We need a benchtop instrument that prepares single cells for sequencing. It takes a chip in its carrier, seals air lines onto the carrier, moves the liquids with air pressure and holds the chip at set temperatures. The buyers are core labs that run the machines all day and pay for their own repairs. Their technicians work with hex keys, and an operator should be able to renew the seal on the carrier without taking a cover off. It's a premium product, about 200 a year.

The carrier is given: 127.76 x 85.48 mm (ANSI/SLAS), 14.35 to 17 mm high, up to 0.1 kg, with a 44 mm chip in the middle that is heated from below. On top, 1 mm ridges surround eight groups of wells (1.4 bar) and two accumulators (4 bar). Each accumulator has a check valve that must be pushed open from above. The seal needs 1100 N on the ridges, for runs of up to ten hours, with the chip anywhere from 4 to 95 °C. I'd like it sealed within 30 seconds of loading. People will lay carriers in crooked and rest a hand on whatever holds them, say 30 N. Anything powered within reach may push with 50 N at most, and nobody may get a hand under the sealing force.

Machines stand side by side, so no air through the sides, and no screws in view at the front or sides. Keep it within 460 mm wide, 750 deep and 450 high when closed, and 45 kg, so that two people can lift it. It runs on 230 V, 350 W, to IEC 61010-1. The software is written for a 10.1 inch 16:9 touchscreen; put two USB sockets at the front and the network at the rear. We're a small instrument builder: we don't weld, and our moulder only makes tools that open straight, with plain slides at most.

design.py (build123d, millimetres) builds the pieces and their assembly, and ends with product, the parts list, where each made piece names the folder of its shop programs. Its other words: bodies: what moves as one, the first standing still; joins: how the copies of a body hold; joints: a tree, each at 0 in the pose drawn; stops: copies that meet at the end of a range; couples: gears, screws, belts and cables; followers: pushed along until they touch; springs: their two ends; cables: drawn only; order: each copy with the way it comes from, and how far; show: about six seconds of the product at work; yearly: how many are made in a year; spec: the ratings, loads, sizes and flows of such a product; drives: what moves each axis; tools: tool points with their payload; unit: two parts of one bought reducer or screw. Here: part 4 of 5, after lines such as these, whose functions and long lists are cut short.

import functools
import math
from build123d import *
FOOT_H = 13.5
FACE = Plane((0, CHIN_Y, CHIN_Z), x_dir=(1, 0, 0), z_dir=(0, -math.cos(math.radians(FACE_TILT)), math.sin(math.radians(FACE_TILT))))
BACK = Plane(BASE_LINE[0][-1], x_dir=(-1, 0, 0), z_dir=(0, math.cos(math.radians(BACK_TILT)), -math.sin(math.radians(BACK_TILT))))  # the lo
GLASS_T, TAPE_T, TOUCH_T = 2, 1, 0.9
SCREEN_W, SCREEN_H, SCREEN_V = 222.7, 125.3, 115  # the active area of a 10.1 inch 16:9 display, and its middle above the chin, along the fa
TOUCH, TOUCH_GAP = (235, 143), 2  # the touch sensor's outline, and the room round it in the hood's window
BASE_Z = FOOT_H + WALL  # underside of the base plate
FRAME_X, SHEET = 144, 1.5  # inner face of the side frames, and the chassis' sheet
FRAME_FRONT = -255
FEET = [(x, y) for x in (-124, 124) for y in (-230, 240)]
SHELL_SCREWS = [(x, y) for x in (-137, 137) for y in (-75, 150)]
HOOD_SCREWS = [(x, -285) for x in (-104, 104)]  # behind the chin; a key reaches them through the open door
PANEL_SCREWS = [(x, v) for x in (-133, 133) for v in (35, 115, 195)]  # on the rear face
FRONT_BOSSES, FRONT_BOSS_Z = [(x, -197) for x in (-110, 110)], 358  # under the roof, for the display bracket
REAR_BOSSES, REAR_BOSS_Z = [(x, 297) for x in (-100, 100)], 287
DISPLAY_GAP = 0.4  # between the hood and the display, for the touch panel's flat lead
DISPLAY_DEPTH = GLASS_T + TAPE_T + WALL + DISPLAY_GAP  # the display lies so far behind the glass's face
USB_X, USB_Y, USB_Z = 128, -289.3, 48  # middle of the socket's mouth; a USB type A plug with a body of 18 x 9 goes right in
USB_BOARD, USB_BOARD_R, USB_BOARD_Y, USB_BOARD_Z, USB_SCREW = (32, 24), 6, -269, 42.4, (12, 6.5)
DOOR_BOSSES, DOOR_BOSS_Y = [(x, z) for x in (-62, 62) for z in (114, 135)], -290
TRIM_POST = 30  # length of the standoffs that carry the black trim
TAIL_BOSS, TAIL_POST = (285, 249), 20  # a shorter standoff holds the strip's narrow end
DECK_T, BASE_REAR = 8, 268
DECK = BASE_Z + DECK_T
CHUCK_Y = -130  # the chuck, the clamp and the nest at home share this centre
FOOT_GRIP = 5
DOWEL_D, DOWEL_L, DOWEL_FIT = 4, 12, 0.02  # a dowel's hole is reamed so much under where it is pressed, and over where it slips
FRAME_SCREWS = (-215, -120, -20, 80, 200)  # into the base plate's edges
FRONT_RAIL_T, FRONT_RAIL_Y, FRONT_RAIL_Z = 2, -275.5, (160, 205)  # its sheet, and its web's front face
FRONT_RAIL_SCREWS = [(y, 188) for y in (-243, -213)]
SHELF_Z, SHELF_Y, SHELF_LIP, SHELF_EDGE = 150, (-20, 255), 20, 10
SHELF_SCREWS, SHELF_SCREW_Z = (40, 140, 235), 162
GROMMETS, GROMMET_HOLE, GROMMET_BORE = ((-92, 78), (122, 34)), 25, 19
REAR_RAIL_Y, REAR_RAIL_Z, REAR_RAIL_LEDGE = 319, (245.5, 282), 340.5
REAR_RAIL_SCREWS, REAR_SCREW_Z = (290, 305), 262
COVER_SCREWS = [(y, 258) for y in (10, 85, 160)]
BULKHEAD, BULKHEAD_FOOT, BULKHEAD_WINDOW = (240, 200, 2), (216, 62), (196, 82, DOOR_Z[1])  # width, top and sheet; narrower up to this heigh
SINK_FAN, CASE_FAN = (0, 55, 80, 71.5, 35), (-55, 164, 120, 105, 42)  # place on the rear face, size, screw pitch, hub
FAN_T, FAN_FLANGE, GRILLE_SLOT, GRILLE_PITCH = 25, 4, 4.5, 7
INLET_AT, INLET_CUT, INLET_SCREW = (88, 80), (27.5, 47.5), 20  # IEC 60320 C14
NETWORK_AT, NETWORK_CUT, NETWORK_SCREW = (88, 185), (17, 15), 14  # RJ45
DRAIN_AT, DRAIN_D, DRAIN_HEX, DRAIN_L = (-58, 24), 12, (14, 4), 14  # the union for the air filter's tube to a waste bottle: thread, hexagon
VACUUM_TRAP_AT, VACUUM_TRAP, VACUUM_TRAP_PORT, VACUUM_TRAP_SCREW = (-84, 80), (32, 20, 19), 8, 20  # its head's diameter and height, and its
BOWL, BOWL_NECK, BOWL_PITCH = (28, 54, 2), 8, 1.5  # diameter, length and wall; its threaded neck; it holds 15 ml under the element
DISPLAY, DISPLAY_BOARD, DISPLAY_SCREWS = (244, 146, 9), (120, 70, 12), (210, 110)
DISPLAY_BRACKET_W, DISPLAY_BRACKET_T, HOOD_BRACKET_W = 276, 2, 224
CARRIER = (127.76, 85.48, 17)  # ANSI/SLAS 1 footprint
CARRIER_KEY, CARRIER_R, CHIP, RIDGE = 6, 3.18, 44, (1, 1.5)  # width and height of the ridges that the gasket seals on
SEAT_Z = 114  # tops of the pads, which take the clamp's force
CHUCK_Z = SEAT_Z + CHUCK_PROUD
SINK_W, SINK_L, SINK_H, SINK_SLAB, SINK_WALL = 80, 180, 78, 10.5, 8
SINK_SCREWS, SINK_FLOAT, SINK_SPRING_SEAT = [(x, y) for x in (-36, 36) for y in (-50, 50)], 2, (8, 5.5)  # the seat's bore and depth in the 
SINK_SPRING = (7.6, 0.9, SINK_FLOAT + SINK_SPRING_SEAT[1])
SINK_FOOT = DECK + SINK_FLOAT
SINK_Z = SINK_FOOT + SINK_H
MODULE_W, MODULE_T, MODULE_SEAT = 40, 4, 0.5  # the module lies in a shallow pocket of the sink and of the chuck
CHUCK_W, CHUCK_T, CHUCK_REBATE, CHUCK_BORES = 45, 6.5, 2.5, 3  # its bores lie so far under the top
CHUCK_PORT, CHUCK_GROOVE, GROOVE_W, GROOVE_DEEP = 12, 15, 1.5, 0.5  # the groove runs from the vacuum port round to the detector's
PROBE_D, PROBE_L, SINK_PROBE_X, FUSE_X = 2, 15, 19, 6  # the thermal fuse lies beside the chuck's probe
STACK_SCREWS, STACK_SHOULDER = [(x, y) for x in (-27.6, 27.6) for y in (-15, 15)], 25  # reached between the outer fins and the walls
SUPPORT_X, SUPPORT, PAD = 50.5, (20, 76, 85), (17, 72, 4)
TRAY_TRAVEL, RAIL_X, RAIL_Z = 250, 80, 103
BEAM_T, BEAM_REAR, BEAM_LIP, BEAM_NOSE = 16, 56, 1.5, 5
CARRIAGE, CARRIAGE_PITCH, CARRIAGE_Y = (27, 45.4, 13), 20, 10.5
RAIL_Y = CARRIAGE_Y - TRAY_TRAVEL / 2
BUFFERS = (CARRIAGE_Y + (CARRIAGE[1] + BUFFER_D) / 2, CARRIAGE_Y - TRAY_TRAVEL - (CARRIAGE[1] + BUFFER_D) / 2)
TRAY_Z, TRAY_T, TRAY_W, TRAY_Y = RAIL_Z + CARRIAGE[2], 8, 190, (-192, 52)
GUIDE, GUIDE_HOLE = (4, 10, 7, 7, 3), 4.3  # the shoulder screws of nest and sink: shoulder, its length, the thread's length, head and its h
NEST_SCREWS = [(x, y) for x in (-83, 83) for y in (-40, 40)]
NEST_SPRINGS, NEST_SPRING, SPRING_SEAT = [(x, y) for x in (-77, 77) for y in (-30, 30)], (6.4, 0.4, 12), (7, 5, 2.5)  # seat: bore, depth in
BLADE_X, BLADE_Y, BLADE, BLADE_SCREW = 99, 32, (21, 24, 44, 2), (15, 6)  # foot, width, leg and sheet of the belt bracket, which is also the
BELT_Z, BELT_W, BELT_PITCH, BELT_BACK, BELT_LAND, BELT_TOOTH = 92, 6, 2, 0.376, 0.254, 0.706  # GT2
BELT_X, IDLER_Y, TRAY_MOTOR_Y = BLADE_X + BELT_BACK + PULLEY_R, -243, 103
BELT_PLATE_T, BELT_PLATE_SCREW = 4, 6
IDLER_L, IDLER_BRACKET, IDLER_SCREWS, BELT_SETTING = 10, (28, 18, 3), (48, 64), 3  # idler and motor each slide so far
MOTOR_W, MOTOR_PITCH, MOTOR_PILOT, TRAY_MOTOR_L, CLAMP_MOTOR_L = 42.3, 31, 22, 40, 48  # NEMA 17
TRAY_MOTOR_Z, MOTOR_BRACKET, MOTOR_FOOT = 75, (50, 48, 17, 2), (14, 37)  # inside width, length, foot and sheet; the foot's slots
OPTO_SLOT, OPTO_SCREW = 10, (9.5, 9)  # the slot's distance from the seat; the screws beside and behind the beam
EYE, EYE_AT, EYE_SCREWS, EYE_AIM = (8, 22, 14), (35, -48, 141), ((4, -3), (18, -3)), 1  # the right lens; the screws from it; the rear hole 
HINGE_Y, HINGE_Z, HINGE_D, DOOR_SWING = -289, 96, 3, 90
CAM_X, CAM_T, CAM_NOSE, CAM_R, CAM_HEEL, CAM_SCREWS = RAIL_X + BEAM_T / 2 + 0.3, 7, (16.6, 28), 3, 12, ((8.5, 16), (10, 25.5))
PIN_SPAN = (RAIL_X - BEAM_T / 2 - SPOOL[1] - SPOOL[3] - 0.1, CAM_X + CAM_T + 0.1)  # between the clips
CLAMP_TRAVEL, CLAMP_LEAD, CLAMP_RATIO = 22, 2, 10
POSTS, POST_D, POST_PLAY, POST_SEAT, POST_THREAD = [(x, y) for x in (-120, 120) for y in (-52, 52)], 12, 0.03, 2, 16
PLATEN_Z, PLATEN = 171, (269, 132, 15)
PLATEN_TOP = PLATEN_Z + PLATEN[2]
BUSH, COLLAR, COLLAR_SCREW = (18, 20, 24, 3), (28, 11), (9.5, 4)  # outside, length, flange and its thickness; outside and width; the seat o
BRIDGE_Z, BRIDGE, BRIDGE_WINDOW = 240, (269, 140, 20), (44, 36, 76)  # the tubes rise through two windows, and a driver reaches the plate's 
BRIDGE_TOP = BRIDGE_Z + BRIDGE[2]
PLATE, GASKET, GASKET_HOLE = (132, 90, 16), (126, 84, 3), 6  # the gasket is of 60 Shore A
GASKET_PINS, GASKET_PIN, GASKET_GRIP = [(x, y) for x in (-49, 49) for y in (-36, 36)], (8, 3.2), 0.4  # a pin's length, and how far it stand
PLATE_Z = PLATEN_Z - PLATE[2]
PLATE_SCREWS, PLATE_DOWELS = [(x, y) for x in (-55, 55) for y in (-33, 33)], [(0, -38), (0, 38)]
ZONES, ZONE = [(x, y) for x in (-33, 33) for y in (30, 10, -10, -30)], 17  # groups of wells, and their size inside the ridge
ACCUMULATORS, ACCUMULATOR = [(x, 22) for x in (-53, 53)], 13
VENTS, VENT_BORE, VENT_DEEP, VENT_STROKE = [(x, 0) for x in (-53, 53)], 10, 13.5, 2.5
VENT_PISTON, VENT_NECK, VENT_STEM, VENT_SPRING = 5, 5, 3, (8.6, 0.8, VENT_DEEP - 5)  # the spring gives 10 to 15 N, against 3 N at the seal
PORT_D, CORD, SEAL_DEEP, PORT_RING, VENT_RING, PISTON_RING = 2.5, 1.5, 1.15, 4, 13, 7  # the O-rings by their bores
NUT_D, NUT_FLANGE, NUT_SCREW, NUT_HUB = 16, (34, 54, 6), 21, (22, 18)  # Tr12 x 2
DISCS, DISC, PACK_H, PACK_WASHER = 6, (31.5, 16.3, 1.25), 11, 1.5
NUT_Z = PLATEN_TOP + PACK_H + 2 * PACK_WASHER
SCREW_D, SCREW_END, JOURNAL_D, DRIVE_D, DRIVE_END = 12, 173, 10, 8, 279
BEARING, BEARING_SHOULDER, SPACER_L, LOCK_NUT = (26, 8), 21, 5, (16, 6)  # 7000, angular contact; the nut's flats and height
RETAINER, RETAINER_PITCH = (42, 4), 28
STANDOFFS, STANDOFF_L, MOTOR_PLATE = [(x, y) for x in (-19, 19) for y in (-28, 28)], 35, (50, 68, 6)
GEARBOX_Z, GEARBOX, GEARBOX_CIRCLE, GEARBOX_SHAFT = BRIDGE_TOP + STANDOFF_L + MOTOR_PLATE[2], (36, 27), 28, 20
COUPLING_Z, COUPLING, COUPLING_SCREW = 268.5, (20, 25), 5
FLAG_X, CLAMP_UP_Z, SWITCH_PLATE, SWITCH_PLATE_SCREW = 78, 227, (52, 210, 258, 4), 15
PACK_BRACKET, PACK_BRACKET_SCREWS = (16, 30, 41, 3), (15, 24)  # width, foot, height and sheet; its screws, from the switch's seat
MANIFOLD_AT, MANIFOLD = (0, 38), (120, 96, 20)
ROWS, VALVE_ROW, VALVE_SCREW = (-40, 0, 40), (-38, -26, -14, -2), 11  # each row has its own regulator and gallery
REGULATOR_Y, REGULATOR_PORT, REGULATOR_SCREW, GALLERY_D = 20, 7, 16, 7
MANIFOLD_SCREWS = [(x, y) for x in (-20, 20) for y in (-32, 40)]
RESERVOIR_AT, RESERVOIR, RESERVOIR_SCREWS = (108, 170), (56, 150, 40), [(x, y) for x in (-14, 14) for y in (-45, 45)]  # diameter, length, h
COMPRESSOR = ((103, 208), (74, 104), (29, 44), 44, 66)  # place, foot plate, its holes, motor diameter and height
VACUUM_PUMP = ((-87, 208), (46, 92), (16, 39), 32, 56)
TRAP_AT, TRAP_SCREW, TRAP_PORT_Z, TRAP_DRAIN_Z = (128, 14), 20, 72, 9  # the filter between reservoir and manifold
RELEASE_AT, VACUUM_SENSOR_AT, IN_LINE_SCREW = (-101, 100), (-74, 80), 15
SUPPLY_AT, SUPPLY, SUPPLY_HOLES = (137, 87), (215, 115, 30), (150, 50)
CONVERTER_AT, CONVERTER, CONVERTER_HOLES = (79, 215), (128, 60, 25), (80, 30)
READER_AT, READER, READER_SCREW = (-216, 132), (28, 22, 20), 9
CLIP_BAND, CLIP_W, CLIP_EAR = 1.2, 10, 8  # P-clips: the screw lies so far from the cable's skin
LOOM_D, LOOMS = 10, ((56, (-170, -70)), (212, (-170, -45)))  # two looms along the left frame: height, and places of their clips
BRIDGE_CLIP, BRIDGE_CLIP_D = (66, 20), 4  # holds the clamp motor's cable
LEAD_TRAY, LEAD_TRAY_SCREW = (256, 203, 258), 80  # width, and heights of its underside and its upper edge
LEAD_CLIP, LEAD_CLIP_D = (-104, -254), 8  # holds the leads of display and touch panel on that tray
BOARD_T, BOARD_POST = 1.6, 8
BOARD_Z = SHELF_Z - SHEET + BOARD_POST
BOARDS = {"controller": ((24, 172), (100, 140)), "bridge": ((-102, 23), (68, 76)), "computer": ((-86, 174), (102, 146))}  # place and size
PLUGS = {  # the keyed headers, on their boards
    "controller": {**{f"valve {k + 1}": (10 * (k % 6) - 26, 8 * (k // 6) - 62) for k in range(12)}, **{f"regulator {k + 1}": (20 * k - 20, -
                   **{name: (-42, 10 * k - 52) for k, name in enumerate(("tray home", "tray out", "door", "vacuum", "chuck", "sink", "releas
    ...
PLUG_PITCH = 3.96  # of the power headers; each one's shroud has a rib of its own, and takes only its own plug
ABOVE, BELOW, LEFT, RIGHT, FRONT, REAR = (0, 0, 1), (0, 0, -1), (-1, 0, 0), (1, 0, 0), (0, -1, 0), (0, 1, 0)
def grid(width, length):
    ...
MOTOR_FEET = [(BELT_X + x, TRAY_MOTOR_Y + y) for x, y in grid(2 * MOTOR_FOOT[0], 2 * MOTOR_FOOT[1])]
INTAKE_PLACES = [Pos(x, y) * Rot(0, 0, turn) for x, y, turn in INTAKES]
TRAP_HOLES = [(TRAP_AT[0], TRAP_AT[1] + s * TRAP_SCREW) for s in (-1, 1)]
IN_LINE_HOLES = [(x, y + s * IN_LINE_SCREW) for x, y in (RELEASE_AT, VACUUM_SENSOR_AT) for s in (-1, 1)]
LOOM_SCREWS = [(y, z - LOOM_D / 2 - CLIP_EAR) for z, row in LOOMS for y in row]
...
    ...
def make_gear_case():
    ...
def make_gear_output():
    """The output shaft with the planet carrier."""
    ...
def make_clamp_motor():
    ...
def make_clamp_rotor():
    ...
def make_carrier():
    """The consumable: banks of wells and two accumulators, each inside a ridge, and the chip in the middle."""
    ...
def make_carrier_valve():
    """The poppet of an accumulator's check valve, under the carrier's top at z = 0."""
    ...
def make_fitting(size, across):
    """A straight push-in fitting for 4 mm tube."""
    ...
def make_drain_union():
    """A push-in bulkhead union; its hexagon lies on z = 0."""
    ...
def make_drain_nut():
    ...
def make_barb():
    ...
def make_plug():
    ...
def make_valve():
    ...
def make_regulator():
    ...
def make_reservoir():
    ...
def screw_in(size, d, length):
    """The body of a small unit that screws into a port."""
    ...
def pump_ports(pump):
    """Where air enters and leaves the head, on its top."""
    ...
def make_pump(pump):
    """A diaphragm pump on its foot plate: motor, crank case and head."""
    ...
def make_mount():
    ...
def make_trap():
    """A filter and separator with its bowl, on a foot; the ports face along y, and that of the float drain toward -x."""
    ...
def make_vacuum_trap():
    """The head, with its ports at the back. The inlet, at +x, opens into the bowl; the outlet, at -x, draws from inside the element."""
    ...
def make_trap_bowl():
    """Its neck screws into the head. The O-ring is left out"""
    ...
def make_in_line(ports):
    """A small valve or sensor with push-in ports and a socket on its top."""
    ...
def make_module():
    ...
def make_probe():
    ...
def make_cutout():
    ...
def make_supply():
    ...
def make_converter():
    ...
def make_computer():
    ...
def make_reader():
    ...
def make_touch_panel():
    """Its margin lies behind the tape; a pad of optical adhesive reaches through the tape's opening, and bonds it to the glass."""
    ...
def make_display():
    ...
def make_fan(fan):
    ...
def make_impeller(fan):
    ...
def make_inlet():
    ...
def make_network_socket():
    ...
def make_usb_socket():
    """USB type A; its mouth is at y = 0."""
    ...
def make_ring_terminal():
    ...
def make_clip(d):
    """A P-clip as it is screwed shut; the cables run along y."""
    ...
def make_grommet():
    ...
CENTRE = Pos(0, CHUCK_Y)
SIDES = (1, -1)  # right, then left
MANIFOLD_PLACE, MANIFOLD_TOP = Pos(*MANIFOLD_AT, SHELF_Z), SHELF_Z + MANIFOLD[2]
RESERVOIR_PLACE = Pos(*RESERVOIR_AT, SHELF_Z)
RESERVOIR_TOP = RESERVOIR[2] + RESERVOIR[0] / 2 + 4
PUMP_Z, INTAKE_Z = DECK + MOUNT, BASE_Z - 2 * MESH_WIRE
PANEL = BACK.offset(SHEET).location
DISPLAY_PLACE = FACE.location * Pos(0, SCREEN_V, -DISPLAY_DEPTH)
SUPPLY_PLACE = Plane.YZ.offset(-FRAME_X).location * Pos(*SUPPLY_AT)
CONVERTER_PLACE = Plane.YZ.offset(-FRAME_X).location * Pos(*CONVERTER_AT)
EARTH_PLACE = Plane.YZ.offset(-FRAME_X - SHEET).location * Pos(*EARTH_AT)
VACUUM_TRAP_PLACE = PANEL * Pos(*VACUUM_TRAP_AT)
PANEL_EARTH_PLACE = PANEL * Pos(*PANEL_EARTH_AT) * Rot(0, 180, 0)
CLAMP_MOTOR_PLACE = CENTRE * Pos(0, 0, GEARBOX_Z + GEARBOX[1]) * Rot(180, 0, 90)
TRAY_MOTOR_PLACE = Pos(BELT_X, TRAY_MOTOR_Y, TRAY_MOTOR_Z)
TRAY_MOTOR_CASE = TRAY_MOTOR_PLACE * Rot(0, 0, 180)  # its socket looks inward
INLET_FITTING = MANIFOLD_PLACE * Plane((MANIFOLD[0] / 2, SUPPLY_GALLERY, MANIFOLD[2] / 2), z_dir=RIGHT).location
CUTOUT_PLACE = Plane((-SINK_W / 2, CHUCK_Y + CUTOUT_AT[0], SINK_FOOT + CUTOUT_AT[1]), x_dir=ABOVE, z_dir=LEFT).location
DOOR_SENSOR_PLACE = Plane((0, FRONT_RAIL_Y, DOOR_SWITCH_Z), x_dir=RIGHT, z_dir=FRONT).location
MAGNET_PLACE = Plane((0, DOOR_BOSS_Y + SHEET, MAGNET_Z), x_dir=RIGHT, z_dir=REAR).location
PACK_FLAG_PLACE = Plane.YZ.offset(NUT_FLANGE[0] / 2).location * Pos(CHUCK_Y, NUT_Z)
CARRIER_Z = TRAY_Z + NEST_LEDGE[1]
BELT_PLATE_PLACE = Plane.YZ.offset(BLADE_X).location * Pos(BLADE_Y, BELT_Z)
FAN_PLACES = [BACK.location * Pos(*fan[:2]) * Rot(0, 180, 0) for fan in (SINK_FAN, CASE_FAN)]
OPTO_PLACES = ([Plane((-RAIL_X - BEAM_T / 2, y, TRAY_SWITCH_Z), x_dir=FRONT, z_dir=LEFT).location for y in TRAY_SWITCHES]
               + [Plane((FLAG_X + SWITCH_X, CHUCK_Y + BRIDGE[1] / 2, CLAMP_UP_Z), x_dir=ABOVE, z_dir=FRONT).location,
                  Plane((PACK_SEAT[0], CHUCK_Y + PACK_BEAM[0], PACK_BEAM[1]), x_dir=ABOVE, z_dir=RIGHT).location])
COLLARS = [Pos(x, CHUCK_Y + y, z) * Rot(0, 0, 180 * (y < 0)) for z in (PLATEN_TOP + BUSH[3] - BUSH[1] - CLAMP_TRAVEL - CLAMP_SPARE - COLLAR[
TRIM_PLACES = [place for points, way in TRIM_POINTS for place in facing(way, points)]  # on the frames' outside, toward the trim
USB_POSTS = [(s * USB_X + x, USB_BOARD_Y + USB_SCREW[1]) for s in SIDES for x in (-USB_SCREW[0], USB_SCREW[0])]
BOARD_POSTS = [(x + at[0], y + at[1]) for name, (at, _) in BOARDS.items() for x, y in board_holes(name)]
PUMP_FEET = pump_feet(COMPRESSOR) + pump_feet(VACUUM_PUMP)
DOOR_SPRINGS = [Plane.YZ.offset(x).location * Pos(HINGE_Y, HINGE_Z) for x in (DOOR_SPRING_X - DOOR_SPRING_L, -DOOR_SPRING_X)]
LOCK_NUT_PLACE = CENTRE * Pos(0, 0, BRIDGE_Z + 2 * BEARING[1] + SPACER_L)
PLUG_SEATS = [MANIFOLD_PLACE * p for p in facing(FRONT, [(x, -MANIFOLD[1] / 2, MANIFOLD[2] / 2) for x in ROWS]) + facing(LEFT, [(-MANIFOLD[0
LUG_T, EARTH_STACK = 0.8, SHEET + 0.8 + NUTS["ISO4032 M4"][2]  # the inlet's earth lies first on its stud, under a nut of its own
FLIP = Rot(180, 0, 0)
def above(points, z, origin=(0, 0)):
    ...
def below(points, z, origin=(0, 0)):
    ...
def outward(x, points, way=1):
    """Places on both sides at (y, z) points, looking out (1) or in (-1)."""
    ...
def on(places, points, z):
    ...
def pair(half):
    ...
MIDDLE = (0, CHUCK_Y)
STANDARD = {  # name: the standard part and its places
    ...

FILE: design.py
    "Belt plate nut": ("ISO10511 M3", [place * FLIP for place in on([BELT_PLATE_PLACE], [(0, -BELT_PLATE_SCREW), (0, BELT_PLATE_SCREW)], -BLADE[3])]),
    "Tray motor screw": ("ISO4762 M3x6", on([TRAY_MOTOR_PLACE], grid(MOTOR_PITCH, MOTOR_PITCH), MOTOR_BRACKET[3])),
    "Pulley screw": ("ISO4026 M3x5", facing(RIGHT, [(BELT_X + 7, TRAY_MOTOR_Y, PULLEY_Z + PULLEY_HUB / 2)]) + facing(REAR, [(BELT_X, TRAY_MOTOR_Y + 7.5, PULLEY_Z + PULLEY_HUB / 2)])),
    "Motor bracket screw": ("ISO4762 M4x8", above(MOTOR_FEET, DECK + MOTOR_BRACKET[3])),
    "Idler bracket screw": ("ISO4762 M4x12", facing(RIGHT, [(RAIL_X + BEAM_T / 2 + IDLER_BRACKET[2], IDLER_Y, z) for z in IDLER_SCREWS])),
    "Idler screw": ("ISO4762 M5x20", above([(BELT_X, IDLER_Y)], IDLER_Z + IDLER_L)),
    "Idler nut": ("ISO7040 M5", below([(BELT_X, IDLER_Y)], IDLER_Z - IDLER_BRACKET[2])),
    "Door insert": ("INSERT M3x4", facing(REAR, [(x, DOOR_BOSS_Y, z) for x, z in DOOR_BOSSES])),
    "Door washer": ("ISO7089 M3", facing(REAR, [(x, DOOR_BOSS_Y + SHEET, z) for x, z in DOOR_BOSSES])),
    "Door screw": ("ISO7380 M3x6", facing(REAR, [(x, DOOR_BOSS_Y + SHEET + WASHER[2], z) for x, z in DOOR_BOSSES])),
    "Cam screw": ("ISO7380 M3x8", outward(CAM_X + CAM_T + SHEET, [(HINGE_Y + u, HINGE_Z + v) for u, v in CAM_SCREWS])),
    "Inner clip": ("DIN6799 2.3", outward(PIN_SPAN[0] - 0.05, [(HINGE_Y, HINGE_Z)], -1)),
    "Outer clip": ("DIN6799 2.3", outward(PIN_SPAN[1] + 0.05, [(HINGE_Y, HINGE_Z)])),
    "Post screw": ("ISO7380 M6x20", below(POSTS, BASE_Z, MIDDLE)),
    "Collar screw": ("ISO4762 M4x10", [place * facing(REAR, [(*COLLAR_SCREW, COLLAR[1] / 2)])[0] for place in COLLARS]),
    "Plate pin": ("ISO2338 4x12", above(PLATE_DOWELS, PLATEN_Z - DOWEL_L / 2, MIDDLE)),
    "Gasket pin": ("ISO2338 4x8", below(GASKET_PINS, PLATE_Z + GASKET_PIN[0] - GASKET_PIN[1], MIDDLE)),
    "Port seal": ("ORING 4x1.5", above(PORTS, PLATEN_Z - SEAL_DEEP / 2, MIDDLE)),
    "Cylinder seal": ("ORING 13x1.5", above(VENTS, PLATEN_Z - SEAL_DEEP / 2, MIDDLE)),
    "Piston seal": ("ORING 7x1.5", above(VENTS, PLATEN_Z - VENT_PISTON / 2, MIDDLE)),
    "Plate screw": ("ISO4762 M4x25", above(PLATE_SCREWS, PLATEN_TOP, MIDDLE)),
    "Flag screw": ("ISO4762 M3x8", above(FLAG_HOLES, PLATEN_TOP + BLADE[3], MIDDLE)),
    "Pack flag screw": ("ISO7380 M3x8", on([PACK_FLAG_PLACE], PACK_FLAG_HOLES, BLADE[3])),
    "Pack bracket screw": ("ISO4762 M3x10", above(PACK_BRACKET_HOLES, PLATEN_TOP + PACK_BRACKET[3], MIDDLE)),
    "Retainer screw": ("ISO4762 M4x12", below(grid(RETAINER_PITCH, RETAINER_PITCH), BRIDGE_Z - RETAINER[1], MIDDLE)),
    "Lock nut screw": ("ISO4026 M3x3", [LOCK_NUT_PLACE * place for place in facing(REAR, [(0, LOCK_NUT[0] / 2, LOCK_NUT[1] / 2)])]),
    "Clamp switch screw": ("ISO4762 M3x8", on(OPTO_PLACES[2:], [(x, -OPTO_SCREW[1]) for x, _ in pair(OPTO_SCREW[0])], 3.3)),
    "Switch plate screw": ("ISO4762 M4x10", facing(REAR, [(FLAG_X + s * SWITCH_PLATE_SCREW, CHUCK_Y + BRIDGE[1] / 2 + SWITCH_PLATE[3], BRIDGE_Z + BRIDGE[2] / 2) for s in SIDES])),
    "Bridge screw": ("ISO4762 M6x30", above(POSTS, BRIDGE_TOP, MIDDLE)),
    "Gearbox screw": ("ISO4762 M3x10", below(grid(GEARBOX_CIRCLE / math.sqrt(2), GEARBOX_CIRCLE / math.sqrt(2)), GEARBOX_Z - MOTOR_PLATE[2], MIDDLE)),
    "Motor plate screw": ("ISO4762 M4x12", above(STANDOFFS, GEARBOX_Z, MIDDLE)),
    "Coupling screw": ("ISO4026 M4x6", facing(RIGHT, [(DRIVE_D / 2 + 5, CHUCK_Y, COUPLING_Z + z) for z in COUPLING_SCREWS])),
    "Pump screw": ("ISO4762 M4x8", above(PUMP_FEET, PUMP_Z + 3)),
    "Trap screw": ("ISO7380 M4x8", above(TRAP_HOLES, DECK + 2)),
    "Vacuum trap screw": ("ISO7380 M4x8", [place * FLIP for place in on([VACUUM_TRAP_PLACE], pair(VACUUM_TRAP_SCREW), -SHEET)]),
    "In-line screw": ("ISO4762 M3x10", above(IN_LINE_HOLES, DECK + 3)),
    "Valve screw": ("ISO4762 M2x12", on(above(VALVES, MANIFOLD_TOP, MANIFOLD_AT), pair(VALVE_SCREW), 6)),
    "Regulator screw": ("ISO4762 M3x12", on(above([(x, REGULATOR_Y) for x in ROWS], MANIFOLD_TOP, MANIFOLD_AT), pair(REGULATOR_SCREW), 6)),
    "Manifold screw": ("ISO7380 M4x8", below(MANIFOLD_SCREWS[1::2], SHELF_Z - SHEET, MANIFOLD_AT)),
    "Reservoir screw": ("ISO7380 M4x8", below(RESERVOIR_SCREWS, SHELF_Z - SHEET, RESERVOIR_AT)),
    "Board post": ("STANDOFF M3x8", above(BOARD_POSTS, SHELF_Z - SHEET)),
    "Board screw": ("ISO7380 M3x6", above(BOARD_POSTS, BOARD_Z + BOARD_T)),
    "Shelf nut": ("CLINCH M4", outward(FRAME_X - SHEET, [(y, SHELF_SCREW_Z) for y in SHELF_SCREWS], -1)),
    "Shelf screw": ("ISO7380 M4x6", outward(FRAME_X + SHEET, [(y, SHELF_SCREW_Z) for y in SHELF_SCREWS])),
    "Frame screw": ("ISO7380 M4x10", outward(FRAME_X + SHEET, [(y, BASE_Z + DECK_T / 2) for y in FRAME_SCREWS])),
    "Rail nut": ("CLINCH M4", outward(FRAME_X + SHEET, [(y, REAR_SCREW_Z) for y in REAR_RAIL_SCREWS])),
    "Rear rail screw": ("ISO7380 M4x6", outward(FRAME_X - SHEET, [(y, REAR_SCREW_Z) for y in REAR_RAIL_SCREWS], -1)),
    "Front rail nut": ("CLINCH M4", outward(FRAME_X + SHEET, FRONT_RAIL_SCREWS)),
    "Front rail screw": ("ISO7380 M4x8", outward(FRAME_X - FRONT_RAIL_T, FRONT_RAIL_SCREWS, -1)),
    "Panel nut": ("CLINCH M4", [place * FLIP for place in on([TUB_BACK.location], PANEL_SCREWS, -SHEET)]),
    "Panel screw": ("ISO7380 M4x10", on([PANEL], PANEL_SCREWS, 0)),
    "Trim insert": ("INSERT M3x4", [place * Pos(0, 0, TRIM_POST) * FLIP for place in TRIM_PLACES]),
    "Trim screw": ("ISO7380 M3x6", [place * Pos(0, 0, -SHEET) * FLIP for place in TRIM_PLACES]),
    "Tail insert": ("INSERT M3x4", outward(FRAME_X + SHEET + TAIL_POST, [TAIL_BOSS], -1)),
    "Tail screw": ("ISO7380 M3x6", outward(FRAME_X, [TAIL_BOSS], -1)),
    "Supply screw": ("ISO7380 M4x5", [place * FLIP for place in on([SUPPLY_PLACE], grid(*SUPPLY_HOLES), -SHEET)]),
    "Converter screw": ("ISO7380 M3x6", [place * FLIP for place in on([CONVERTER_PLACE], grid(*CONVERTER_HOLES), -SHEET)]),
    "Cover nut": ("CLINCH M4", outward(FRAME_X, COVER_SCREWS, -1)),
    "Cover screw": ("ISO7380 M4x6", outward(FRAME_X + 2 * SHEET, COVER_SCREWS)),
    "Bulkhead screw": ("ISO7380 M4x10", facing(FRONT, [(x, FRAME_FRONT - BULKHEAD[2], z) for x, z in BULKHEAD_SCREWS])),
    "Reader screw": ("ISO7380 M3x6", facing(LEFT, [(-FRAME_X - SHEET, READER_AT[0] + s * READER_SCREW, READER_AT[1]) for s in SIDES])),
    "Earth stud": ("STUD M4x16", [EARTH_PLACE, PANEL_EARTH_PLACE]),
    "Earth nut": ("ISO4032 M4", [EARTH_PLACE * Pos(0, 0, SHEET + LUG_T)]),
    "Earth lock nut": ("ISO10511 M4", [EARTH_PLACE * Pos(0, 0, EARTH_STACK + 2 * LUG_T), PANEL_EARTH_PLACE * Pos(0, 0, SHEET + LUG_T)]),
    "Clip nut": ("CLINCH M4", facing(LEFT, [(-FRAME_X - SHEET, y, z) for y, z in LOOM_SCREWS])),
    "Clip screw": ("ISO7380 M4x6", facing(RIGHT, [(2 * CLIP_BAND - FRAME_X, y, z) for y, z in LOOM_SCREWS])),
    "Bridge clip screw": ("ISO7380 M4x8", above([BRIDGE_CLIP_SCREW], BRIDGE_TOP + 2 * CLIP_BAND, MIDDLE)),
    "Lead tray screw": ("ISO7380 M4x10", facing(FRONT, [(s * LEAD_TRAY_SCREW, LEAD_TRAY_Y - SHEET, BRIDGE_Z + BRIDGE[2] / 2) for s in SIDES])),
    "Lead clip nut": ("CLINCH M4", below([LEAD_CLIP_SCREW], LEAD_TRAY[1])),
    "Lead clip screw": ("ISO7380 M4x6", above([LEAD_CLIP_SCREW], LEAD_TRAY[1] + SHEET + 2 * CLIP_BAND)),
    "USB insert": ("INSERT M3x4", above(USB_POSTS, USB_BOARD_Z)),
    "USB screw": ("ISO7380 M3x6", above(USB_POSTS, USB_BOARD_Z + BOARD_T)),
    "Shell screw": ("ISO7380 M4x10", below(SHELL_SCREWS, FOOT_H)),
    "Foot screw": ("ISO4762 M6x16", below(FEET, FOOT_H - FOOT_GRIP)),
    "Hood insert": ("INSERT M4x6", below(FRONT_BOSSES, FRONT_BOSS_Z) + below(REAR_BOSSES, REAR_BOSS_Z)),
    "Bracket screw": ("ISO7380 M4x8", below(FRONT_BOSSES, FRONT_BOSS_Z - DISPLAY_BRACKET_T) + below(REAR_BOSSES, REAR_BOSS_Z - SHEET)),
    "Display screw": ("ISO7380 M3x6", [place * FLIP for place in on([DISPLAY_PLACE], grid(*DISPLAY_SCREWS), -DISPLAY[2] - DISPLAY_BRACKET_T)]),
    "Front hood nut": ("CLINCH M5", above(HOOD_SCREWS, HOOD_Z + DISPLAY_BRACKET_T)),
    "Front hood screw": ("ISO4762 M5x8", below(HOOD_SCREWS, HOOD_Z - FRONT_RAIL_T)),
    "Rear hood nut": ("CLINCH M4", facing(FRONT, [(x, REAR_RAIL_Y - 2 * SHEET, REAR_SCREW_Z) for x, _ in REAR_BOSSES])),
    "Rear hood screw": ("ISO7380 M4x6", facing(REAR, [(x, REAR_RAIL_Y, REAR_SCREW_Z) for x, _ in REAR_BOSSES])),
    "Fan screw": ("ISO7380 M4x12", [p for fan in (SINK_FAN, CASE_FAN) for p in on([PANEL * Pos(*fan[:2])], grid(fan[3], fan[3]), 0)]),
    "Fan nut": ("ISO10511 M4", [p for place, fan in zip(FAN_PLACES, (SINK_FAN, CASE_FAN)) for p in on([place], grid(fan[3], fan[3]), FAN_FLANGE)]),
    "Inlet nut": ("CLINCH M3", [place * FLIP for place in on([BACK.location * Pos(*INLET_AT)], pair(INLET_SCREW), 0)]),
    "Inlet screw": ("ISO10642 M3x8", on([PANEL * Pos(*INLET_AT)], pair(INLET_SCREW), 3)),
    "Network screw": ("ISO7380 M3x6", on([PANEL * Pos(*NETWORK_AT)], pair(NETWORK_SCREW), 0)),
}

PLACES = {name: places for name, (_, places) in STANDARD.items()} | {
    "Foot": above(FEET, 0),
    "Intake mesh": [Pos(0, 0, INTAKE_Z) * place for place in INTAKE_PLACES],
    "Intake frame": [Pos(0, 0, INTAKE_Z - SHEET) * place for place in INTAKE_PLACES],
    "Sink spring": above(SINK_SCREWS, SINK_FOOT - SINK_SPRING[2], MIDDLE),

    "Sink screw": below(SINK_SCREWS, SINK_FOOT, MIDDLE),
    "Stack spring": above(STACK_SCREWS, HOLDER_Z - STACK_SHOULDER, MIDDLE),
    "Stack screw": below(STACK_SCREWS, HOLDER_Z, MIDDLE),
    "Barb": facing(REAR, [(s * CHUCK_PORT, CHUCK_Y + CHUCK_W / 2, CHUCK_Z - CHUCK_BORES) for s in SIDES]),
    "Probe": facing(REAR, [(0, CHUCK_Y + CHUCK_W / 2, CHUCK_Z - CHUCK_BORES)]) + facing(FRONT, [(SINK_PROBE_X, CHUCK_Y - SINK_L / 2, SINK_Z - SINK_SLAB / 2)]),
    "Thermal fuse": facing(REAR, [(FUSE_X, CHUCK_Y + CHUCK_W / 2, CHUCK_Z - CHUCK_BORES)]),
    "Support": [Pos(s * SUPPORT_X, CHUCK_Y, DECK) for s in SIDES],
    "Pad": [Pos(s * SUPPORT_X, CHUCK_Y, SEAT_Z - PAD[2]) for s in SIDES],
    "Beam": [Pos(s * RAIL_X, 0) for s in SIDES],
    "Rail": [Pos(s * RAIL_X, RAIL_Y, RAIL_Z) for s in SIDES],
    "Carriage": [Pos(s * RAIL_X, CARRIAGE_Y, RAIL_Z) for s in SIDES],
    "Buffer": above([(s * RAIL_X, y) for s in SIDES for y in BUFFERS], RAIL_Z),
    "Opto switch": OPTO_PLACES,
    "Carrier eye": [Pos(s * EYE_AT[0], *EYE_AT[1:]) for s in SIDES],
    "Reflector": [Plane.XZ.offset(-TRAY_Y[0]).location * Pos(s * EYE_AT[0], TRAY_Z) for s in SIDES],
    "Carrier valve": above(VENTS, CARRIER_Z + CARRIER[2] - RIDGE[1], MIDDLE),
    "Nest spring": above(NEST_SPRINGS, TRAY_Z + TRAY_T - SPRING_SEAT[1], MIDDLE),
    "Nest guide": above(NEST_SCREWS, TRAY_Z + TRAY_T, MIDDLE),
    "Blade": [Pos(s * BLADE_X, BLADE_Y, TRAY_Z + TRAY_T) * Rot(0, 0, 90 - 90 * s) for s in SIDES] + [Plane((FLAG_X, CHUCK_Y + FLAG_Y, PLATEN_TOP + BLADE[3]), x_dir=REAR, z_dir=BELOW).location],
    "Door cam": [Plane.YZ.offset(x).location * Pos(HINGE_Y, HINGE_Z) for x in (CAM_X, -CAM_X - CAM_T)],
    "Hinge pin": outward(PIN_SPAN[0], [(HINGE_Y, HINGE_Z)]),
    "Spool": outward(PIN_SPAN[0], [(HINGE_Y, HINGE_Z)]),
    "Post": above(POSTS, DECK - POST_SEAT, MIDDLE),
    "Collar": COLLARS,
    "Bush": above(POSTS, PLATEN_TOP, MIDDLE),
    "Vent pin": above(VENTS, PLATEN_Z, MIDDLE),
    "Vent spring": above(VENTS, PLATEN_Z - VENT_DEEP, MIDDLE),
    "Fitting": above(PORTS + VENTS, PLATEN_TOP, MIDDLE) + [Pos(*VACUUM_PUMP[0], PUMP_Z) * Pos(pump_ports(VACUUM_PUMP)[0])],
    "Pack washer": above([MIDDLE], PLATEN_TOP) + above([MIDDLE], NUT_Z - PACK_WASHER),
    "Disc spring": [CENTRE * Pos(0, 0, PLATEN_TOP + PACK_WASHER + (k + k % 2) * PACK_H / DISCS) * Rot(180 * (k % 2), 0, 0) for k in range(DISCS)],
    "Nut guide": above([(0, -NUT_SCREW), (0, NUT_SCREW)], PLATEN_TOP, MIDDLE),
    "Inner ring": [CENTRE * Pos(0, 0, BRIDGE_Z + k * BEARING[1]) for k in range(2)],
    "Outer ring": [CENTRE * Pos(0, 0, BRIDGE_Z + k * BEARING[1]) for k in range(2)],
    "Motor standoff": above(STANDOFFS, BRIDGE_TOP, MIDDLE),
    "Mount": above(PUMP_FEET, DECK),
    "Air filter": [Pos(*pump[0], PUMP_Z) * Pos(pump_ports(pump)[k]) for k, pump in enumerate((COMPRESSOR, VACUUM_PUMP))],  # on the one's intake, and the other's exhaust
    "Drain union": [PANEL * Pos(*DRAIN_AT)],
    "Drain nut": [BACK.location * Pos(*DRAIN_AT) * FLIP],
    "Valve": [MANIFOLD_PLACE * Pos(x, y, MANIFOLD[2]) for x, y in VALVES],
    "Regulator": [MANIFOLD_PLACE * Pos(x, REGULATOR_Y, MANIFOLD[2]) for x in ROWS],
    "Plug ring": PLUG_SEATS,
    "Plug": [place * Pos(0, 0, 1) for place in PLUG_SEATS],
    "Grommet": above(GROMMETS, SHELF_Z),
    "Trim post": [place * Pos(0, 0, TRIM_POST) * FLIP for place in TRIM_PLACES],
    "Tail post": outward(FRAME_X + SHEET + TAIL_POST, [TAIL_BOSS], -1),
    "Ring terminal": [EARTH_PLACE * Pos(0, 0, z) * Rot(0, 0, turn) for z, turn in ((SHEET, 0), (EARTH_STACK, -90), (EARTH_STACK + LUG_T, 90))] + [PANEL_EARTH_PLACE * Pos(0, 0, SHEET)],
    "Loom clip": [Plane((-FRAME_X, y, z), x_dir=BELOW, z_dir=RIGHT).location for z, row in LOOMS for y in row],
    "USB board": [Pos(s * USB_X, USB_BOARD_Y, USB_BOARD_Z) for s in SIDES],
    "USB socket": [Pos(s * USB_X, USB_Y, USB_Z) for s in SIDES],
}


def fitted(name, piece=None):
    """All copies of a piece, each in its place."""
    return [place * (piece or standard(STANDARD[name][0])) for place in PLACES[name]]


if __name__ == "__main__":
    assembly = Compound(children=[
        Location() * make_hood(),  # Hood-1
        Location() * make_screen_surround(),  # Screen surround-1
        Location() * make_right_skirt(),  # Right skirt-1
        Location() * make_left_skirt(),  # Left skirt-1
        Location() * make_lower_shell(),  # Lower shell-1
        Location() * make_front_bevel(),  # Front bevel-1
        Location() * make_right_bevel(),  # Right bevel-1
        Location() * make_left_bevel(),  # Left bevel-1
        Location() * make_door(),  # Door-1
        Location() * make_right_corner(),  # Right corner-1
        Location() * make_left_corner(),  # Left corner-1
        Location() * make_right_strip(),  # Right strip-1
        Location() * make_left_strip(),  # Left strip-1
        FACE.location * make_front_glass(),  # Front glass-1
        FACE.offset(-GLASS_T - TAPE_T).location * make_glass_tape(),  # Glass tape-1
        FACE.location * Pos(0, SCREEN_V, -GLASS_T) * make_touch_panel(),  # Touch panel-1
        DISPLAY_PLACE * make_display(),  # Display-1
        *fitted("Foot", make_foot()),  # Foot
        Pos(0, 0, BASE_Z) * make_base_plate(),  # Base plate-1
        *fitted("Intake mesh", make_intake_mesh()),  # Intake mesh
        *fitted("Intake frame", make_intake_frame()),  # Intake frame
        Location() * make_right_frame(),  # Right frame-1
        Location() * make_left_frame(),  # Left frame-1
        Location() * make_shelf(),  # Shelf-1
        Location() * make_inner_cover(),  # Inner cover-1
        Plane.XZ.offset(-FRAME_FRONT).location * make_bulkhead(),  # Bulkhead-1
        Location() * make_front_rail(),  # Front rail-1
        Location() * make_lead_tray(),  # Lead tray-1
        Location() * make_rear_rail(),  # Rear rail-1
        Location() * make_hood_bracket(),  # Hood bracket-1
        Location() * make_display_bracket(),  # Display bracket-1
        BACK.location * make_rear_panel(),  # Rear panel-1
        *fitted("Trim post", make_standoff(3, TRIM_POST)),  # Trim post
        *fitted("Tail post", make_standoff(3, TAIL_POST)),  # Tail post
        Pos(0, CHUCK_Y, SINK_FOOT) * make_heat_sink(),  # Heat sink-1
        *fitted("Sink spring", make_sink_spring()),  # Sink spring
        *fitted("Sink screw", make_shoulder_screw(*GUIDE)),  # Sink screw
        Pos(0, CHUCK_Y, SINK_Z - MODULE_SEAT) * make_module(),  # Thermoelectric module-1
        Pos(0, CHUCK_Y, CHUCK_Z - CHUCK_T) * make_chuck(),  # Chuck-1
        Pos(0, CHUCK_Y, HOLDER_Z) * make_insulating_frame(),  # Insulating frame-1
        *fitted("Stack spring", make_stack_spring()),  # Stack spring
        *fitted("Stack screw", make_shoulder_screw(4, STACK_SHOULDER, 7, 7, 3)),  # Stack screw
        *fitted("Barb", make_barb()),  # Barb
        *fitted("Probe", make_probe()),  # Probe
        *fitted("Thermal fuse", make_probe()),  # Thermal fuse
        CUTOUT_PLACE * make_cutout(),  # Cut-out-1
        *fitted("Support", make_support()),  # Support
        *fitted("Pad", make_pad()),  # Pad
        Pos(0, 0, DECK) * make_duct(),  # Duct-1
        Plane.XZ.offset(-CHUCK_Y - SINK_L / 2).location * Pos(0, DECK) * make_duct_seal(),  # Duct seal-1
        FAN_PLACES[0] * Pos(0, 0, FAN_T) * make_fan_seal(),  # Fan seal-1
        *fitted("Beam", make_beam()),  # Beam
        *fitted("Rail", make_rail()),  # Rail
        *fitted("Carriage", make_carriage()),  # Carriage
        *fitted("Buffer", make_buffer()),  # Buffer
        Pos(0, 0, TRAY_Z) * make_tray(),  # Tray-1
        Pos(0, CHUCK_Y, TRAY_Z) * make_nest(),  # Nest-1
        *fitted("Nest spring", make_nest_spring()),  # Nest spring
        *fitted("Nest guide", make_shoulder_screw(*GUIDE)),  # Nest guide
        Pos(0, CHUCK_Y, CARRIER_Z) * make_carrier(),  # Chip carrier-1
        *fitted("Carrier valve", make_carrier_valve()),  # Carrier valve
        *fitted("Blade", make_blade()),  # Blade
        BELT_PLATE_PLACE * make_belt_plate(),  # Belt plate-1
        Pos(BELT_X, (IDLER_Y + TRAY_MOTOR_Y) / 2, BELT_Z - BELT_W / 2) * make_belt(),  # Belt-1
        Pos(BELT_X, TRAY_MOTOR_Y, DECK) * make_motor_bracket(),  # Motor bracket-1
        TRAY_MOTOR_CASE * make_tray_motor(),  # Tray motor-1
        TRAY_MOTOR_PLACE * make_tray_rotor(),  # Tray rotor-1
        Pos(BELT_X, TRAY_MOTOR_Y, PULLEY_Z) * make_pulley(),  # Pulley-1
        Pos(RAIL_X + BEAM_T / 2, IDLER_Y) * make_idler_bracket(),  # Idler bracket-1
        Pos(BELT_X, IDLER_Y, IDLER_Z) * ring(8, 5, IDLER_L),  # Idler hub-1
        Pos(BELT_X, IDLER_Y, IDLER_Z) * make_idler_wheel(),  # Idler wheel-1
        *fitted("Opto switch", make_opto_switch()),  # Opto switch
        Location() * make_eye_bracket(),  # Eye bracket-1
        *fitted("Carrier eye", make_carrier_eye()),  # Carrier eye
        *fitted("Reflector", make_reflector()),  # Reflector
        DOOR_SENSOR_PLACE * make_door_switch(),  # Door sensor-1
        MAGNET_PLACE * make_door_switch(),  # Door magnet-1
        Pos(0, HINGE_Y, HINGE_Z) * make_door_bracket(),  # Door bracket-1
        *fitted("Door cam", make_door_cam()),  # Door cam
        *fitted("Hinge pin", make_hinge_pin()),  # Hinge pin
        *fitted("Spool", make_spool()),  # Spool
        DOOR_SPRINGS[0] * make_right_door_spring(),  # Right door spring-1
        DOOR_SPRINGS[1] * make_left_door_spring(),  # Left door spring-1
        *fitted("Post", make_post()),  # Post
        *fitted("Collar", make_collar()),  # Collar
        Pos(0, CHUCK_Y, PLATEN_Z) * make_platen(),  # Platen-1
        *fitted("Bush", make_bush()),  # Bush
        Pos(0, CHUCK_Y, PLATE_Z) * make_interface_plate(),  # Interface plate-1
        Pos(0, CHUCK_Y, PLATE_Z - GASKET[2]) * make_gasket(),  # Gasket-1
        *fitted("Vent pin", make_vent_pin()),  # Vent pin
        *fitted("Vent spring", make_vent_spring()),  # Vent spring
        *fitted("Fitting", make_fitting(5, 10)),  # Fitting
        *fitted("Pack washer", ring(32, 16.3, PACK_WASHER)),  # Pack washer
        *fitted("Disc spring", make_disc_spring()),  # Disc spring
        Pos(0, CHUCK_Y, NUT_Z) * make_lead_nut(),  # Lead nut-1
        PACK_FLAG_PLACE * make_pack_flag(),  # Pack flag-1
        CENTRE * Pos(*PACK_SEAT, PLATEN_TOP) * make_pack_bracket(),  # Pack bracket-1
        *fitted("Nut guide", make_shoulder_screw(6, 20, 9.5, 10, 4.5)),  # Nut guide
        Pos(0, CHUCK_Y, BRIDGE_Z) * make_lead_screw(),  # Lead screw-1
        Pos(0, CHUCK_Y, BRIDGE_Z) * make_bridge(),  # Bridge-1
        *fitted("Inner ring", ring(15.1, JOURNAL_D, BEARING[1])),  # Inner ring
        *fitted("Outer ring", ring(BEARING[0], 15.3, BEARING[1])),  # Outer ring
        Pos(0, CHUCK_Y, BRIDGE_Z - RETAINER[1]) * make_retainer(),  # Retainer-1
        Pos(0, CHUCK_Y, BRIDGE_Z + 2 * BEARING[1]) * ring(15, JOURNAL_D + 0.2, SPACER_L),  # Spacer-1
        LOCK_NUT_PLACE * make_lock_nut(),  # Lock nut-1
        Pos(0, CHUCK_Y, COUPLING_Z) * make_coupling(),  # Coupling-1
        *fitted("Motor standoff", make_standoff(4, STANDOFF_L)),  # Motor standoff
        Pos(0, CHUCK_Y, GEARBOX_Z - MOTOR_PLATE[2]) * make_motor_plate(),  # Motor plate-1
        Pos(0, CHUCK_Y, GEARBOX_Z) * make_gear_case(),  # Gear case-1
        Pos(0, CHUCK_Y, GEARBOX_Z) * make_gear_output(),  # Gear output-1
        CLAMP_MOTOR_PLACE * make_clamp_motor(),  # Clamp motor-1
        CLAMP_MOTOR_PLACE * make_clamp_rotor(),  # Clamp rotor-1
        Plane.XZ.offset(-CHUCK_Y - BRIDGE[1] / 2 - SWITCH_PLATE[3]).location * Pos(FLAG_X, 0) * make_switch_plate(),  # Switch plate-1
        Pos(*COMPRESSOR[0], PUMP_Z) * make_pump(COMPRESSOR),  # Compressor-1
        Pos(*VACUUM_PUMP[0], PUMP_Z) * make_pump(VACUUM_PUMP),  # Vacuum pump-1
        *fitted("Mount", make_mount()),  # Mount
        *fitted("Air filter", screw_in(5, 11, 22)),  # Air filter
        Pos(*COMPRESSOR[0], PUMP_Z) * Pos(pump_ports(COMPRESSOR)[1]) * make_fitting(5, 10),  # Check valve-1
        Pos(*TRAP_AT, DECK) * make_trap(),  # Trap-1
        VACUUM_TRAP_PLACE * make_vacuum_trap(),  # Vacuum trap-1
        VACUUM_TRAP_PLACE * Pos(0, BOWL_NECK - VACUUM_TRAP[1] / 2, VACUUM_TRAP[2]) * Rot(-90, 0, 0) * make_trap_bowl(),  # Trap bowl-1
        *fitted("Drain union", make_drain_union()),  # Drain union
        *fitted("Drain nut", make_drain_nut()),  # Drain nut
        Pos(*RELEASE_AT, DECK) * make_in_line((-5.5, 5.5)),  # Release valve-1
        Pos(*VACUUM_SENSOR_AT, DECK) * make_in_line((0,)),  # Vacuum sensor-1
        RESERVOIR_PLACE * make_reservoir(),  # Reservoir-1
        RESERVOIR_PLACE * Pos(0, RESERVOIR_BOSSES[1], RESERVOIR_TOP) * screw_in(8, 14, 24),  # Relief valve-1
        RESERVOIR_PLACE * Pos(0, RESERVOIR_BOSSES[0], RESERVOIR_TOP) * screw_in(8, 17, 30),  # Pressure sensor-1
        MANIFOLD_PLACE * make_manifold(),  # Manifold-1
        *fitted("Plug ring", ring(11.5, 8.2, 1)),  # Plug ring
        *fitted("Plug", make_plug()),  # Plug
        INLET_FITTING * make_fitting(8, 12),  # Inlet fitting-1
        *fitted("Valve", make_valve()),  # Valve
        *fitted("Regulator", make_regulator()),  # Regulator
        SUPPLY_PLACE * make_supply(),  # Supply-1
        CONVERTER_PLACE * make_converter(),  # Converter-1
        PANEL * Pos(*INLET_AT) * make_inlet(),  # Mains inlet-1
        *fitted("Ring terminal", make_ring_terminal()),  # Ring terminal
        BACK.location * Pos(*NETWORK_AT) * make_network_socket(),  # Network socket-1
        FAN_PLACES[0] * make_fan(SINK_FAN),  # Sink fan-1
        FAN_PLACES[0] * make_impeller(SINK_FAN),  # Sink impeller-1
        FAN_PLACES[1] * make_fan(CASE_FAN),  # Case fan-1
        FAN_PLACES[1] * make_impeller(CASE_FAN),  # Case impeller-1
        Pos(*BOARDS["computer"][0], BOARD_Z) * make_computer(),  # Computer-1
        Pos(*BOARDS["controller"][0], BOARD_Z) * make_controller_board(),  # Controller board-1
        Pos(*BOARDS["bridge"][0], BOARD_Z) * make_bridge_board(),  # Bridge board-1
        *fitted("USB board", make_usb_board()),  # USB board
        *fitted("USB socket", make_usb_socket()),  # USB socket
        Plane.YZ.offset(-FRAME_X).location * Pos(*READER_AT) * make_reader(),  # Barcode reader-1
        *fitted("Grommet", make_grommet()),  # Grommet
        *fitted("Loom clip", make_clip(LOOM_D)),  # Loom clip
        CENTRE * Pos(*BRIDGE_CLIP, BRIDGE_TOP) * make_clip(BRIDGE_CLIP_D),  # Bridge clip-1
        Pos(*LEAD_CLIP, LEAD_TRAY[1] + SHEET) * Rot(0, 0, 90) * make_clip(LEAD_CLIP_D),  # Lead clip-1
        *fitted("Locating pin"),  # Locating pin
        *fitted("Intake screw"),  # Intake screw
        *fitted("Cut-out screw"),  # Cut-out screw
        *fitted("Support screw"),  # Support screw
        *fitted("Pad screw"),  # Pad screw
        *fitted("Duct screw"),  # Duct screw
        *fitted("Beam screw"),  # Beam screw
        *fitted("Stop pin"),  # Stop pin
        *fitted("Rail screw"),  # Rail screw
        *fitted("Tray switch screw"),  # Tray switch screw
        *fitted("Door sensor screw"),  # Door sensor screw
        *fitted("Door sensor nut"),  # Door sensor nut
        *fitted("Magnet nut"),  # Magnet nut
        *fitted("Magnet screw"),  # Magnet screw
        *fitted("Eye nut"),  # Eye nut
        *fitted("Eye screw"),  # Eye screw
        *fitted("Eye bracket screw"),  # Eye bracket screw
        *fitted("Reflector screw"),  # Reflector screw
        *fitted("Carriage screw"),  # Carriage screw
        *fitted("Blade screw"),  # Blade screw
        *fitted("Belt plate screw"),  # Belt plate screw
        *fitted("Belt plate nut"),  # Belt plate nut
        *fitted("Tray motor screw"),  # Tray motor screw
        *fitted("Pulley screw"),  # Pulley screw
        *fitted("Motor bracket screw"),  # Motor bracket screw
        *fitted("Idler bracket screw"),  # Idler bracket screw
        *fitted("Idler screw"),  # Idler screw
        *fitted("Idler nut"),  # Idler nut
        *fitted("Door insert"),  # Door insert
        *fitted("Door washer"),  # Door washer
        *fitted("Door screw"),  # Door screw
        *fitted("Cam screw"),  # Cam screw
        *fitted("Inner clip"),  # Inner clip
        *fitted("Outer clip"),  # Outer clip
        *fitted("Post screw"),  # Post screw
        *fitted("Collar screw"),  # Collar screw
        *fitted("Plate pin"),  # Plate pin
        *fitted("Gasket pin"),  # Gasket pin
        *fitted("Port seal"),  # Port seal
        *fitted("Cylinder seal"),  # Cylinder seal
        *fitted("Piston seal"),  # Piston seal
        *fitted("Plate screw"),  # Plate screw
        *fitted("Flag screw"),  # Flag screw
        *fitted("Pack flag screw"),  # Pack flag screw
        *fitted("Pack bracket screw"),  # Pack bracket screw
        *fitted("Retainer screw"),  # Retainer screw
        *fitted("Lock nut screw"),  # Lock nut screw
        *fitted("Clamp switch screw"),  # Clamp switch screw
        *fitted("Switch plate screw"),  # Switch plate screw
        *fitted("Bridge screw"),  # Bridge screw
        *fitted("Gearbox screw"),  # Gearbox screw
        *fitted("Motor plate screw"),  # Motor plate screw
        *fitted("Coupling screw"),  # Coupling screw
        *fitted("Pump screw"),  # Pump screw
        *fitted("Trap screw"),  # Trap screw
        *fitted("Vacuum trap screw"),  # Vacuum trap screw
        *fitted("In-line screw"),  # In-line screw
        *fitted("Valve screw"),  # Valve screw
        *fitted("Regulator screw"),  # Regulator screw
        *fitted("Manifold screw"),  # Manifold screw
        *fitted("Reservoir screw"),  # Reservoir screw
        *fitted("Board post"),  # Board post
        *fitted("Board screw"),  # Board screw
        *fitted("Shelf nut"),  # Shelf nut
        *fitted("Shelf screw"),  # Shelf screw
        *fitted("Frame screw"),  # Frame screw
        *fitted("Rail nut"),  # Rail nut
        *fitted("Rear rail screw"),  # Rear rail screw
        *fitted("Front rail nut"),  # Front rail nut
        *fitted("Front rail screw"),  # Front rail screw
        *fitted("Panel nut"),  # Panel nut
        *fitted("Panel screw"),  # Panel screw
        *fitted("Trim insert"),  # Trim insert
        *fitted("Trim screw"),  # Trim screw
        *fitted("Tail insert"),  # Tail insert
        *fitted("Tail screw"),  # Tail screw
        *fitted("Supply screw"),  # Supply screw
        *fitted("Converter screw"),  # Converter screw
        *fitted("Cover nut"),  # Cover nut
        *fitted("Cover screw"),  # Cover screw
        *fitted("Bulkhead screw"),  # Bulkhead screw
        *fitted("Reader screw"),  # Reader screw
        *fitted("Earth stud"),  # Earth stud
        *fitted("Earth nut"),  # Earth nut
        *fitted("Earth lock nut"),  # Earth lock nut
        *fitted("Clip nut"),  # Clip nut
        *fitted("Clip screw"),  # Clip screw
        *fitted("Bridge clip screw"),  # Bridge clip screw
        *fitted("Lead tray screw"),  # Lead tray screw
        *fitted("Lead clip nut"),  # Lead clip nut
        *fitted("Lead clip screw"),  # Lead clip screw
        *fitted("USB insert"),  # USB insert
        *fitted("USB screw"),  # USB screw
        *fitted("Shell screw"),  # Shell screw
        *fitted("Foot screw"),  # Foot screw
        *fitted("Hood insert"),  # Hood insert
        *fitted("Bracket screw"),  # Bracket screw
        *fitted("Display screw"),  # Display screw
        *fitted("Front hood nut"),  # Front hood nut
        *fitted("Front hood screw"),  # Front hood screw
        *fitted("Rear hood nut"),  # Rear hood nut
        *fitted("Rear hood screw"),  # Rear hood screw
        *fitted("Fan screw"),  # Fan screw
        *fitted("Fan nut"),  # Fan nut
        *fitted("Inlet nut"),  # Inlet nut
        *fitted("Inlet screw"),  # Inlet screw

        *fitted("Network screw"),  # Network screw
    ])


# ---------------------------------------------------------------- cables and tubes
TUBE, WIRE, TWIN, LEAD, DATA = 4, 2.4, 2, 3, 4  # diameters: polyurethane air tube (FEP at the hot chuck), 1.5 mm2 core, thin twin lead, lead of 3 or 4 cores, screened cable
MAINS, FLAT_LEAD = 3.2, 0.2  # a 1.5 mm2 core with double insulation; thickness of a flexible circuit
PAIR, SENSE, FAN_CORES = ("plus", "minus"), ("signal", "signal"), ("plus", "signal", "minus")  # leads whose cores lie side by side
BEND = 3.5  # radius of a bend, in diameters
SHEATHS = {"air": "#3f8fd6 plastic", "vacuum": "#e8e8e0 plastic", "drain": "#1a1a1c plastic", "live": "#6b3f1d plastic", "neutral": "#1f4fa8 plastic", "earth": "#7fae2a plastic",
           "plus": "#c0281e plastic", "minus": "#1a1a1c plastic", "signal": "#8c9096 plastic", "data": "#1a1a1c plastic"}
ARCHES = (264, 306)  # the platen's tubes rise to these heights, and arch freely from there to their valves


def numbers(vector):
    return [round(v, 4) + 0 for v in vector]


def end(place, point, way):
    """A terminal and the way its lead leaves; one that leans is brought round to the nearest axis."""
    at = (place * Pos(point)).position
    way = (place * Pos(Vector(point) + way)).position - at
    axis = max((Vector(v) for v in (ABOVE, BELOW, LEFT, RIGHT, FRONT, REAR)), key=way.dot)
    return [(at, axis)] if way.dot(axis) > 0.999 else [(at, way), (at + (way + axis) * 4, axis)]


def moving(body, points):
    """An end that moves with a body."""
    return [(p, way, body) for p, way in points]


def plug(board, name, pin=0):
    """A header on one of the two boards; pin is -1 or 1 for the cores of a power header."""
    x, y = PLUGS[board][name]
    return end(Pos(*BOARDS[board][0], BOARD_Z), (x + pin * PLUG_PITCH / 2, y, BOARD_T), ABOVE)


def computer(name, pin=0):
    x, y = COMPUTER_SOCKETS[name]
    return end(Pos(*BOARDS["computer"][0], BOARD_Z), (x + 2 * pin, y, BOARD_T + 8), ABOVE)


def supply(k):
    return end(SUPPLY_PLACE, Vector(TERMINALS[k]) + (3.3, 0, -1), RIGHT)


def converter(k):
    return end(CONVERTER_PLACE, CONVERTER_TERMINALS[k], ABOVE)


def inlet(name):
    return end(PANEL * Pos(*INLET_AT), (*INLET_TABS[name], -32), BELOW)


def earth(k):
    return end(PLACES["Ring terminal"][k], (18.5, 0, 2.45), RIGHT)


def opto(k):
    return end(OPTO_PLACES[k], (0, -22, OPTO_SLOT), FRONT)


def cutout(side):
    return moving("stack", end(CUTOUT_PLACE, (0, 6 * side, 20), ABOVE))


def eye(k):
    return end(PLACES["Carrier eye"][k], (0, EYE[1] / 2, EYE[2] / 2), ABOVE)


def pump_lead(pump):
    return end(Pos(*pump[0], PUMP_Z), (0, pump[2][1] - 1, 3 + pump[3] / 2), REAR)


def pump_port(pump, k):
    """The fitting on a pump's intake (0) or outlet (1)."""
    return end(Pos(*pump[0], PUMP_Z + FITTING_H), pump_ports(pump)[k], ABOVE)


def trap(side):
    """The air filter's inlet (-1) or outlet (1)."""
    return end(Pos(*TRAP_AT, DECK), (0, 15 * side, TRAP_PORT_Z), (0, side, 0))


def vacuum_trap(port):
    return end(VACUUM_TRAP_PLACE, ({"inlet": 1, "outlet": -1}[port] * VACUUM_TRAP_PORT, 0, -10), BELOW)


def reservoir(k):
    x, z = RESERVOIR_PORTS[k]
    return end(RESERVOIR_PLACE, (x, -RESERVOIR[1] / 2 - 9, z), FRONT)


def in_line(at, y=None):
    """A port of the release valve or the vacuum sensor, or without y its socket."""
    return end(Pos(*at, DECK), (5, 0, 21) if y is None else (-2, y, 24), ABOVE)


def from_chuck(x, reach, z, lane):
    """A line that leaves the back of the chuck, and turns left into its lane under the nest."""
    start, lane = Vector(x, CHUCK_Y + reach, z), (lane, SINK_Z + 3.5)
    turn = min(lane[0] - start.Y, 14)
    straight = [(Vector(x, lane[0] - turn, lane[1]), Vector(REAR))] if lane[0] - start.Y > 22 else []
    return moving("stack", [(start, Vector(REAR)), *straight, (Vector(x - turn, *lane), Vector(LEFT))]) + [(Vector(-SINK_W / 2 - 2, *lane), Vector(LEFT))]


def run(kind, d, first, last, legs):
    """The cores of a lead between two ends. Each leg is an axis and the value that it runs to, or several of them with commas;
    a bare axis runs to the far end's value."""
    corners, goal = [first[-1][0]], last[-1][0]
    for leg in legs.split():
        point = list(corners[-1])
        for word in leg.split(","):
            axis = "xyz".index(word[0])
            point[axis] = float(word[1:]) if word[1:] else tuple(goal)[axis]
        corners.append(Vector(point))
    corners.append(goal)
    points = list(first)
    for before, corner, after in zip(corners, corners[1:], corners[2:]):
        a, b = unit(corner - before), unit(after - corner)
        half, radius = math.radians(a.get_angle(b)) / 2, BEND * d
        bend = [(corner - a * radius * math.tan(half), a), (corner + unit(b - a) * radius * (1 / math.cos(half) - 1), unit(a + b)), (corner + b * radius * math.tan(half), b)]
        points += [(p, way) for p, way in bend if (p - points[-1][0]).length > 1 and (p - goal).length > 1]
    points += [(p, -way, *body) for p, way, *body in last[::-1]]
    cores = [kind] if isinstance(kind, str) else kind
    size = d if len(cores) == 1 else round(d / (len(cores) + 0.4), 1)
    aside = lambda k, way: (Vector(1, 1, 1) - way * way.dot(Vector(1, 1, 1))) * size * (k - (len(cores) - 1) / 2)
    return [{"d": size, "finish": SHEATHS[core], "through": [[(*body, "frame")[0], numbers(p + aside(k, way)), numbers(way)] for p, way, *body in points]}
            for k, core in enumerate(cores)]


def jumper(kind):
    """From the inlet's pin to its switch."""
    (a, way), (b, _) = inlet(kind)[0], inlet(f"{kind} in")[0]
    points = ((a, way), ((a + b) / 2 + way * (b - a).length / 2, unit(b - a)), (b, -way))
    return {"d": WIRE, "finish": SHEATHS[kind], "through": [["frame", numbers(p), numbers(v)] for p, v in points]}


def touch_lead():
    """The touch panel's flat lead runs out between hood and display, and round the bracket's edge to the display's board."""
    back, gap, edge, turn = DISPLAY_DEPTH - GLASS_T - TAPE_T - TOUCH_T, DISPLAY_GAP / 2, -DISPLAY_BRACKET_W / 2, 9
    points = ((4 - TOUCH[0] / 2, back, BELOW), (4 - TOUCH[0] / 2 - back + gap, gap, LEFT), (edge, gap, LEFT), (edge - turn, gap - turn, BELOW),
              (edge, gap - 2 * turn, RIGHT), (-DISPLAY_BOARD[0] / 2, gap - 2 * turn, RIGHT))
    frame = Plane(DISPLAY_PLACE)
    return {"d": FLAT_LEAD, "finish": SHEATHS["signal"], "through": [
        ["frame", numbers(frame.from_local_coords((x, 0, z))), numbers(frame.from_local_coords(way) - frame.origin)] for x, z, way in points]}


def platen_tube(port, valve, height):
    (x, y), outlet = port, (PLACES["Valve"][valve] * Pos(-3.2, 0, VALVE_TOP)).position
    return {"d": TUBE, "finish": SHEATHS["air"], "through": [
        ["platen", [x, CHUCK_Y + y, PLATEN_TOP + FITTING_H], ABOVE], ["platen", [x, CHUCK_Y + y, height + CLAMP_TRAVEL / 2], ABOVE],
        ["frame", [outlet.X, outlet.Y, height], BELOW], ["frame", numbers(outlet), BELOW]]}


# The outer rows of valves feed the wells, and the middle row the accumulators and the vent pins.
PLATEN_TUBES = ([platen_tube(port, k + 4 * (k > 3), ARCHES[0] + 3 * (k % 4)) for k, port in enumerate(ZONES)]
                + [platen_tube(port, 4 + k, ARCHES[1]) for k, port in enumerate(ACCUMULATORS + VENTS)])
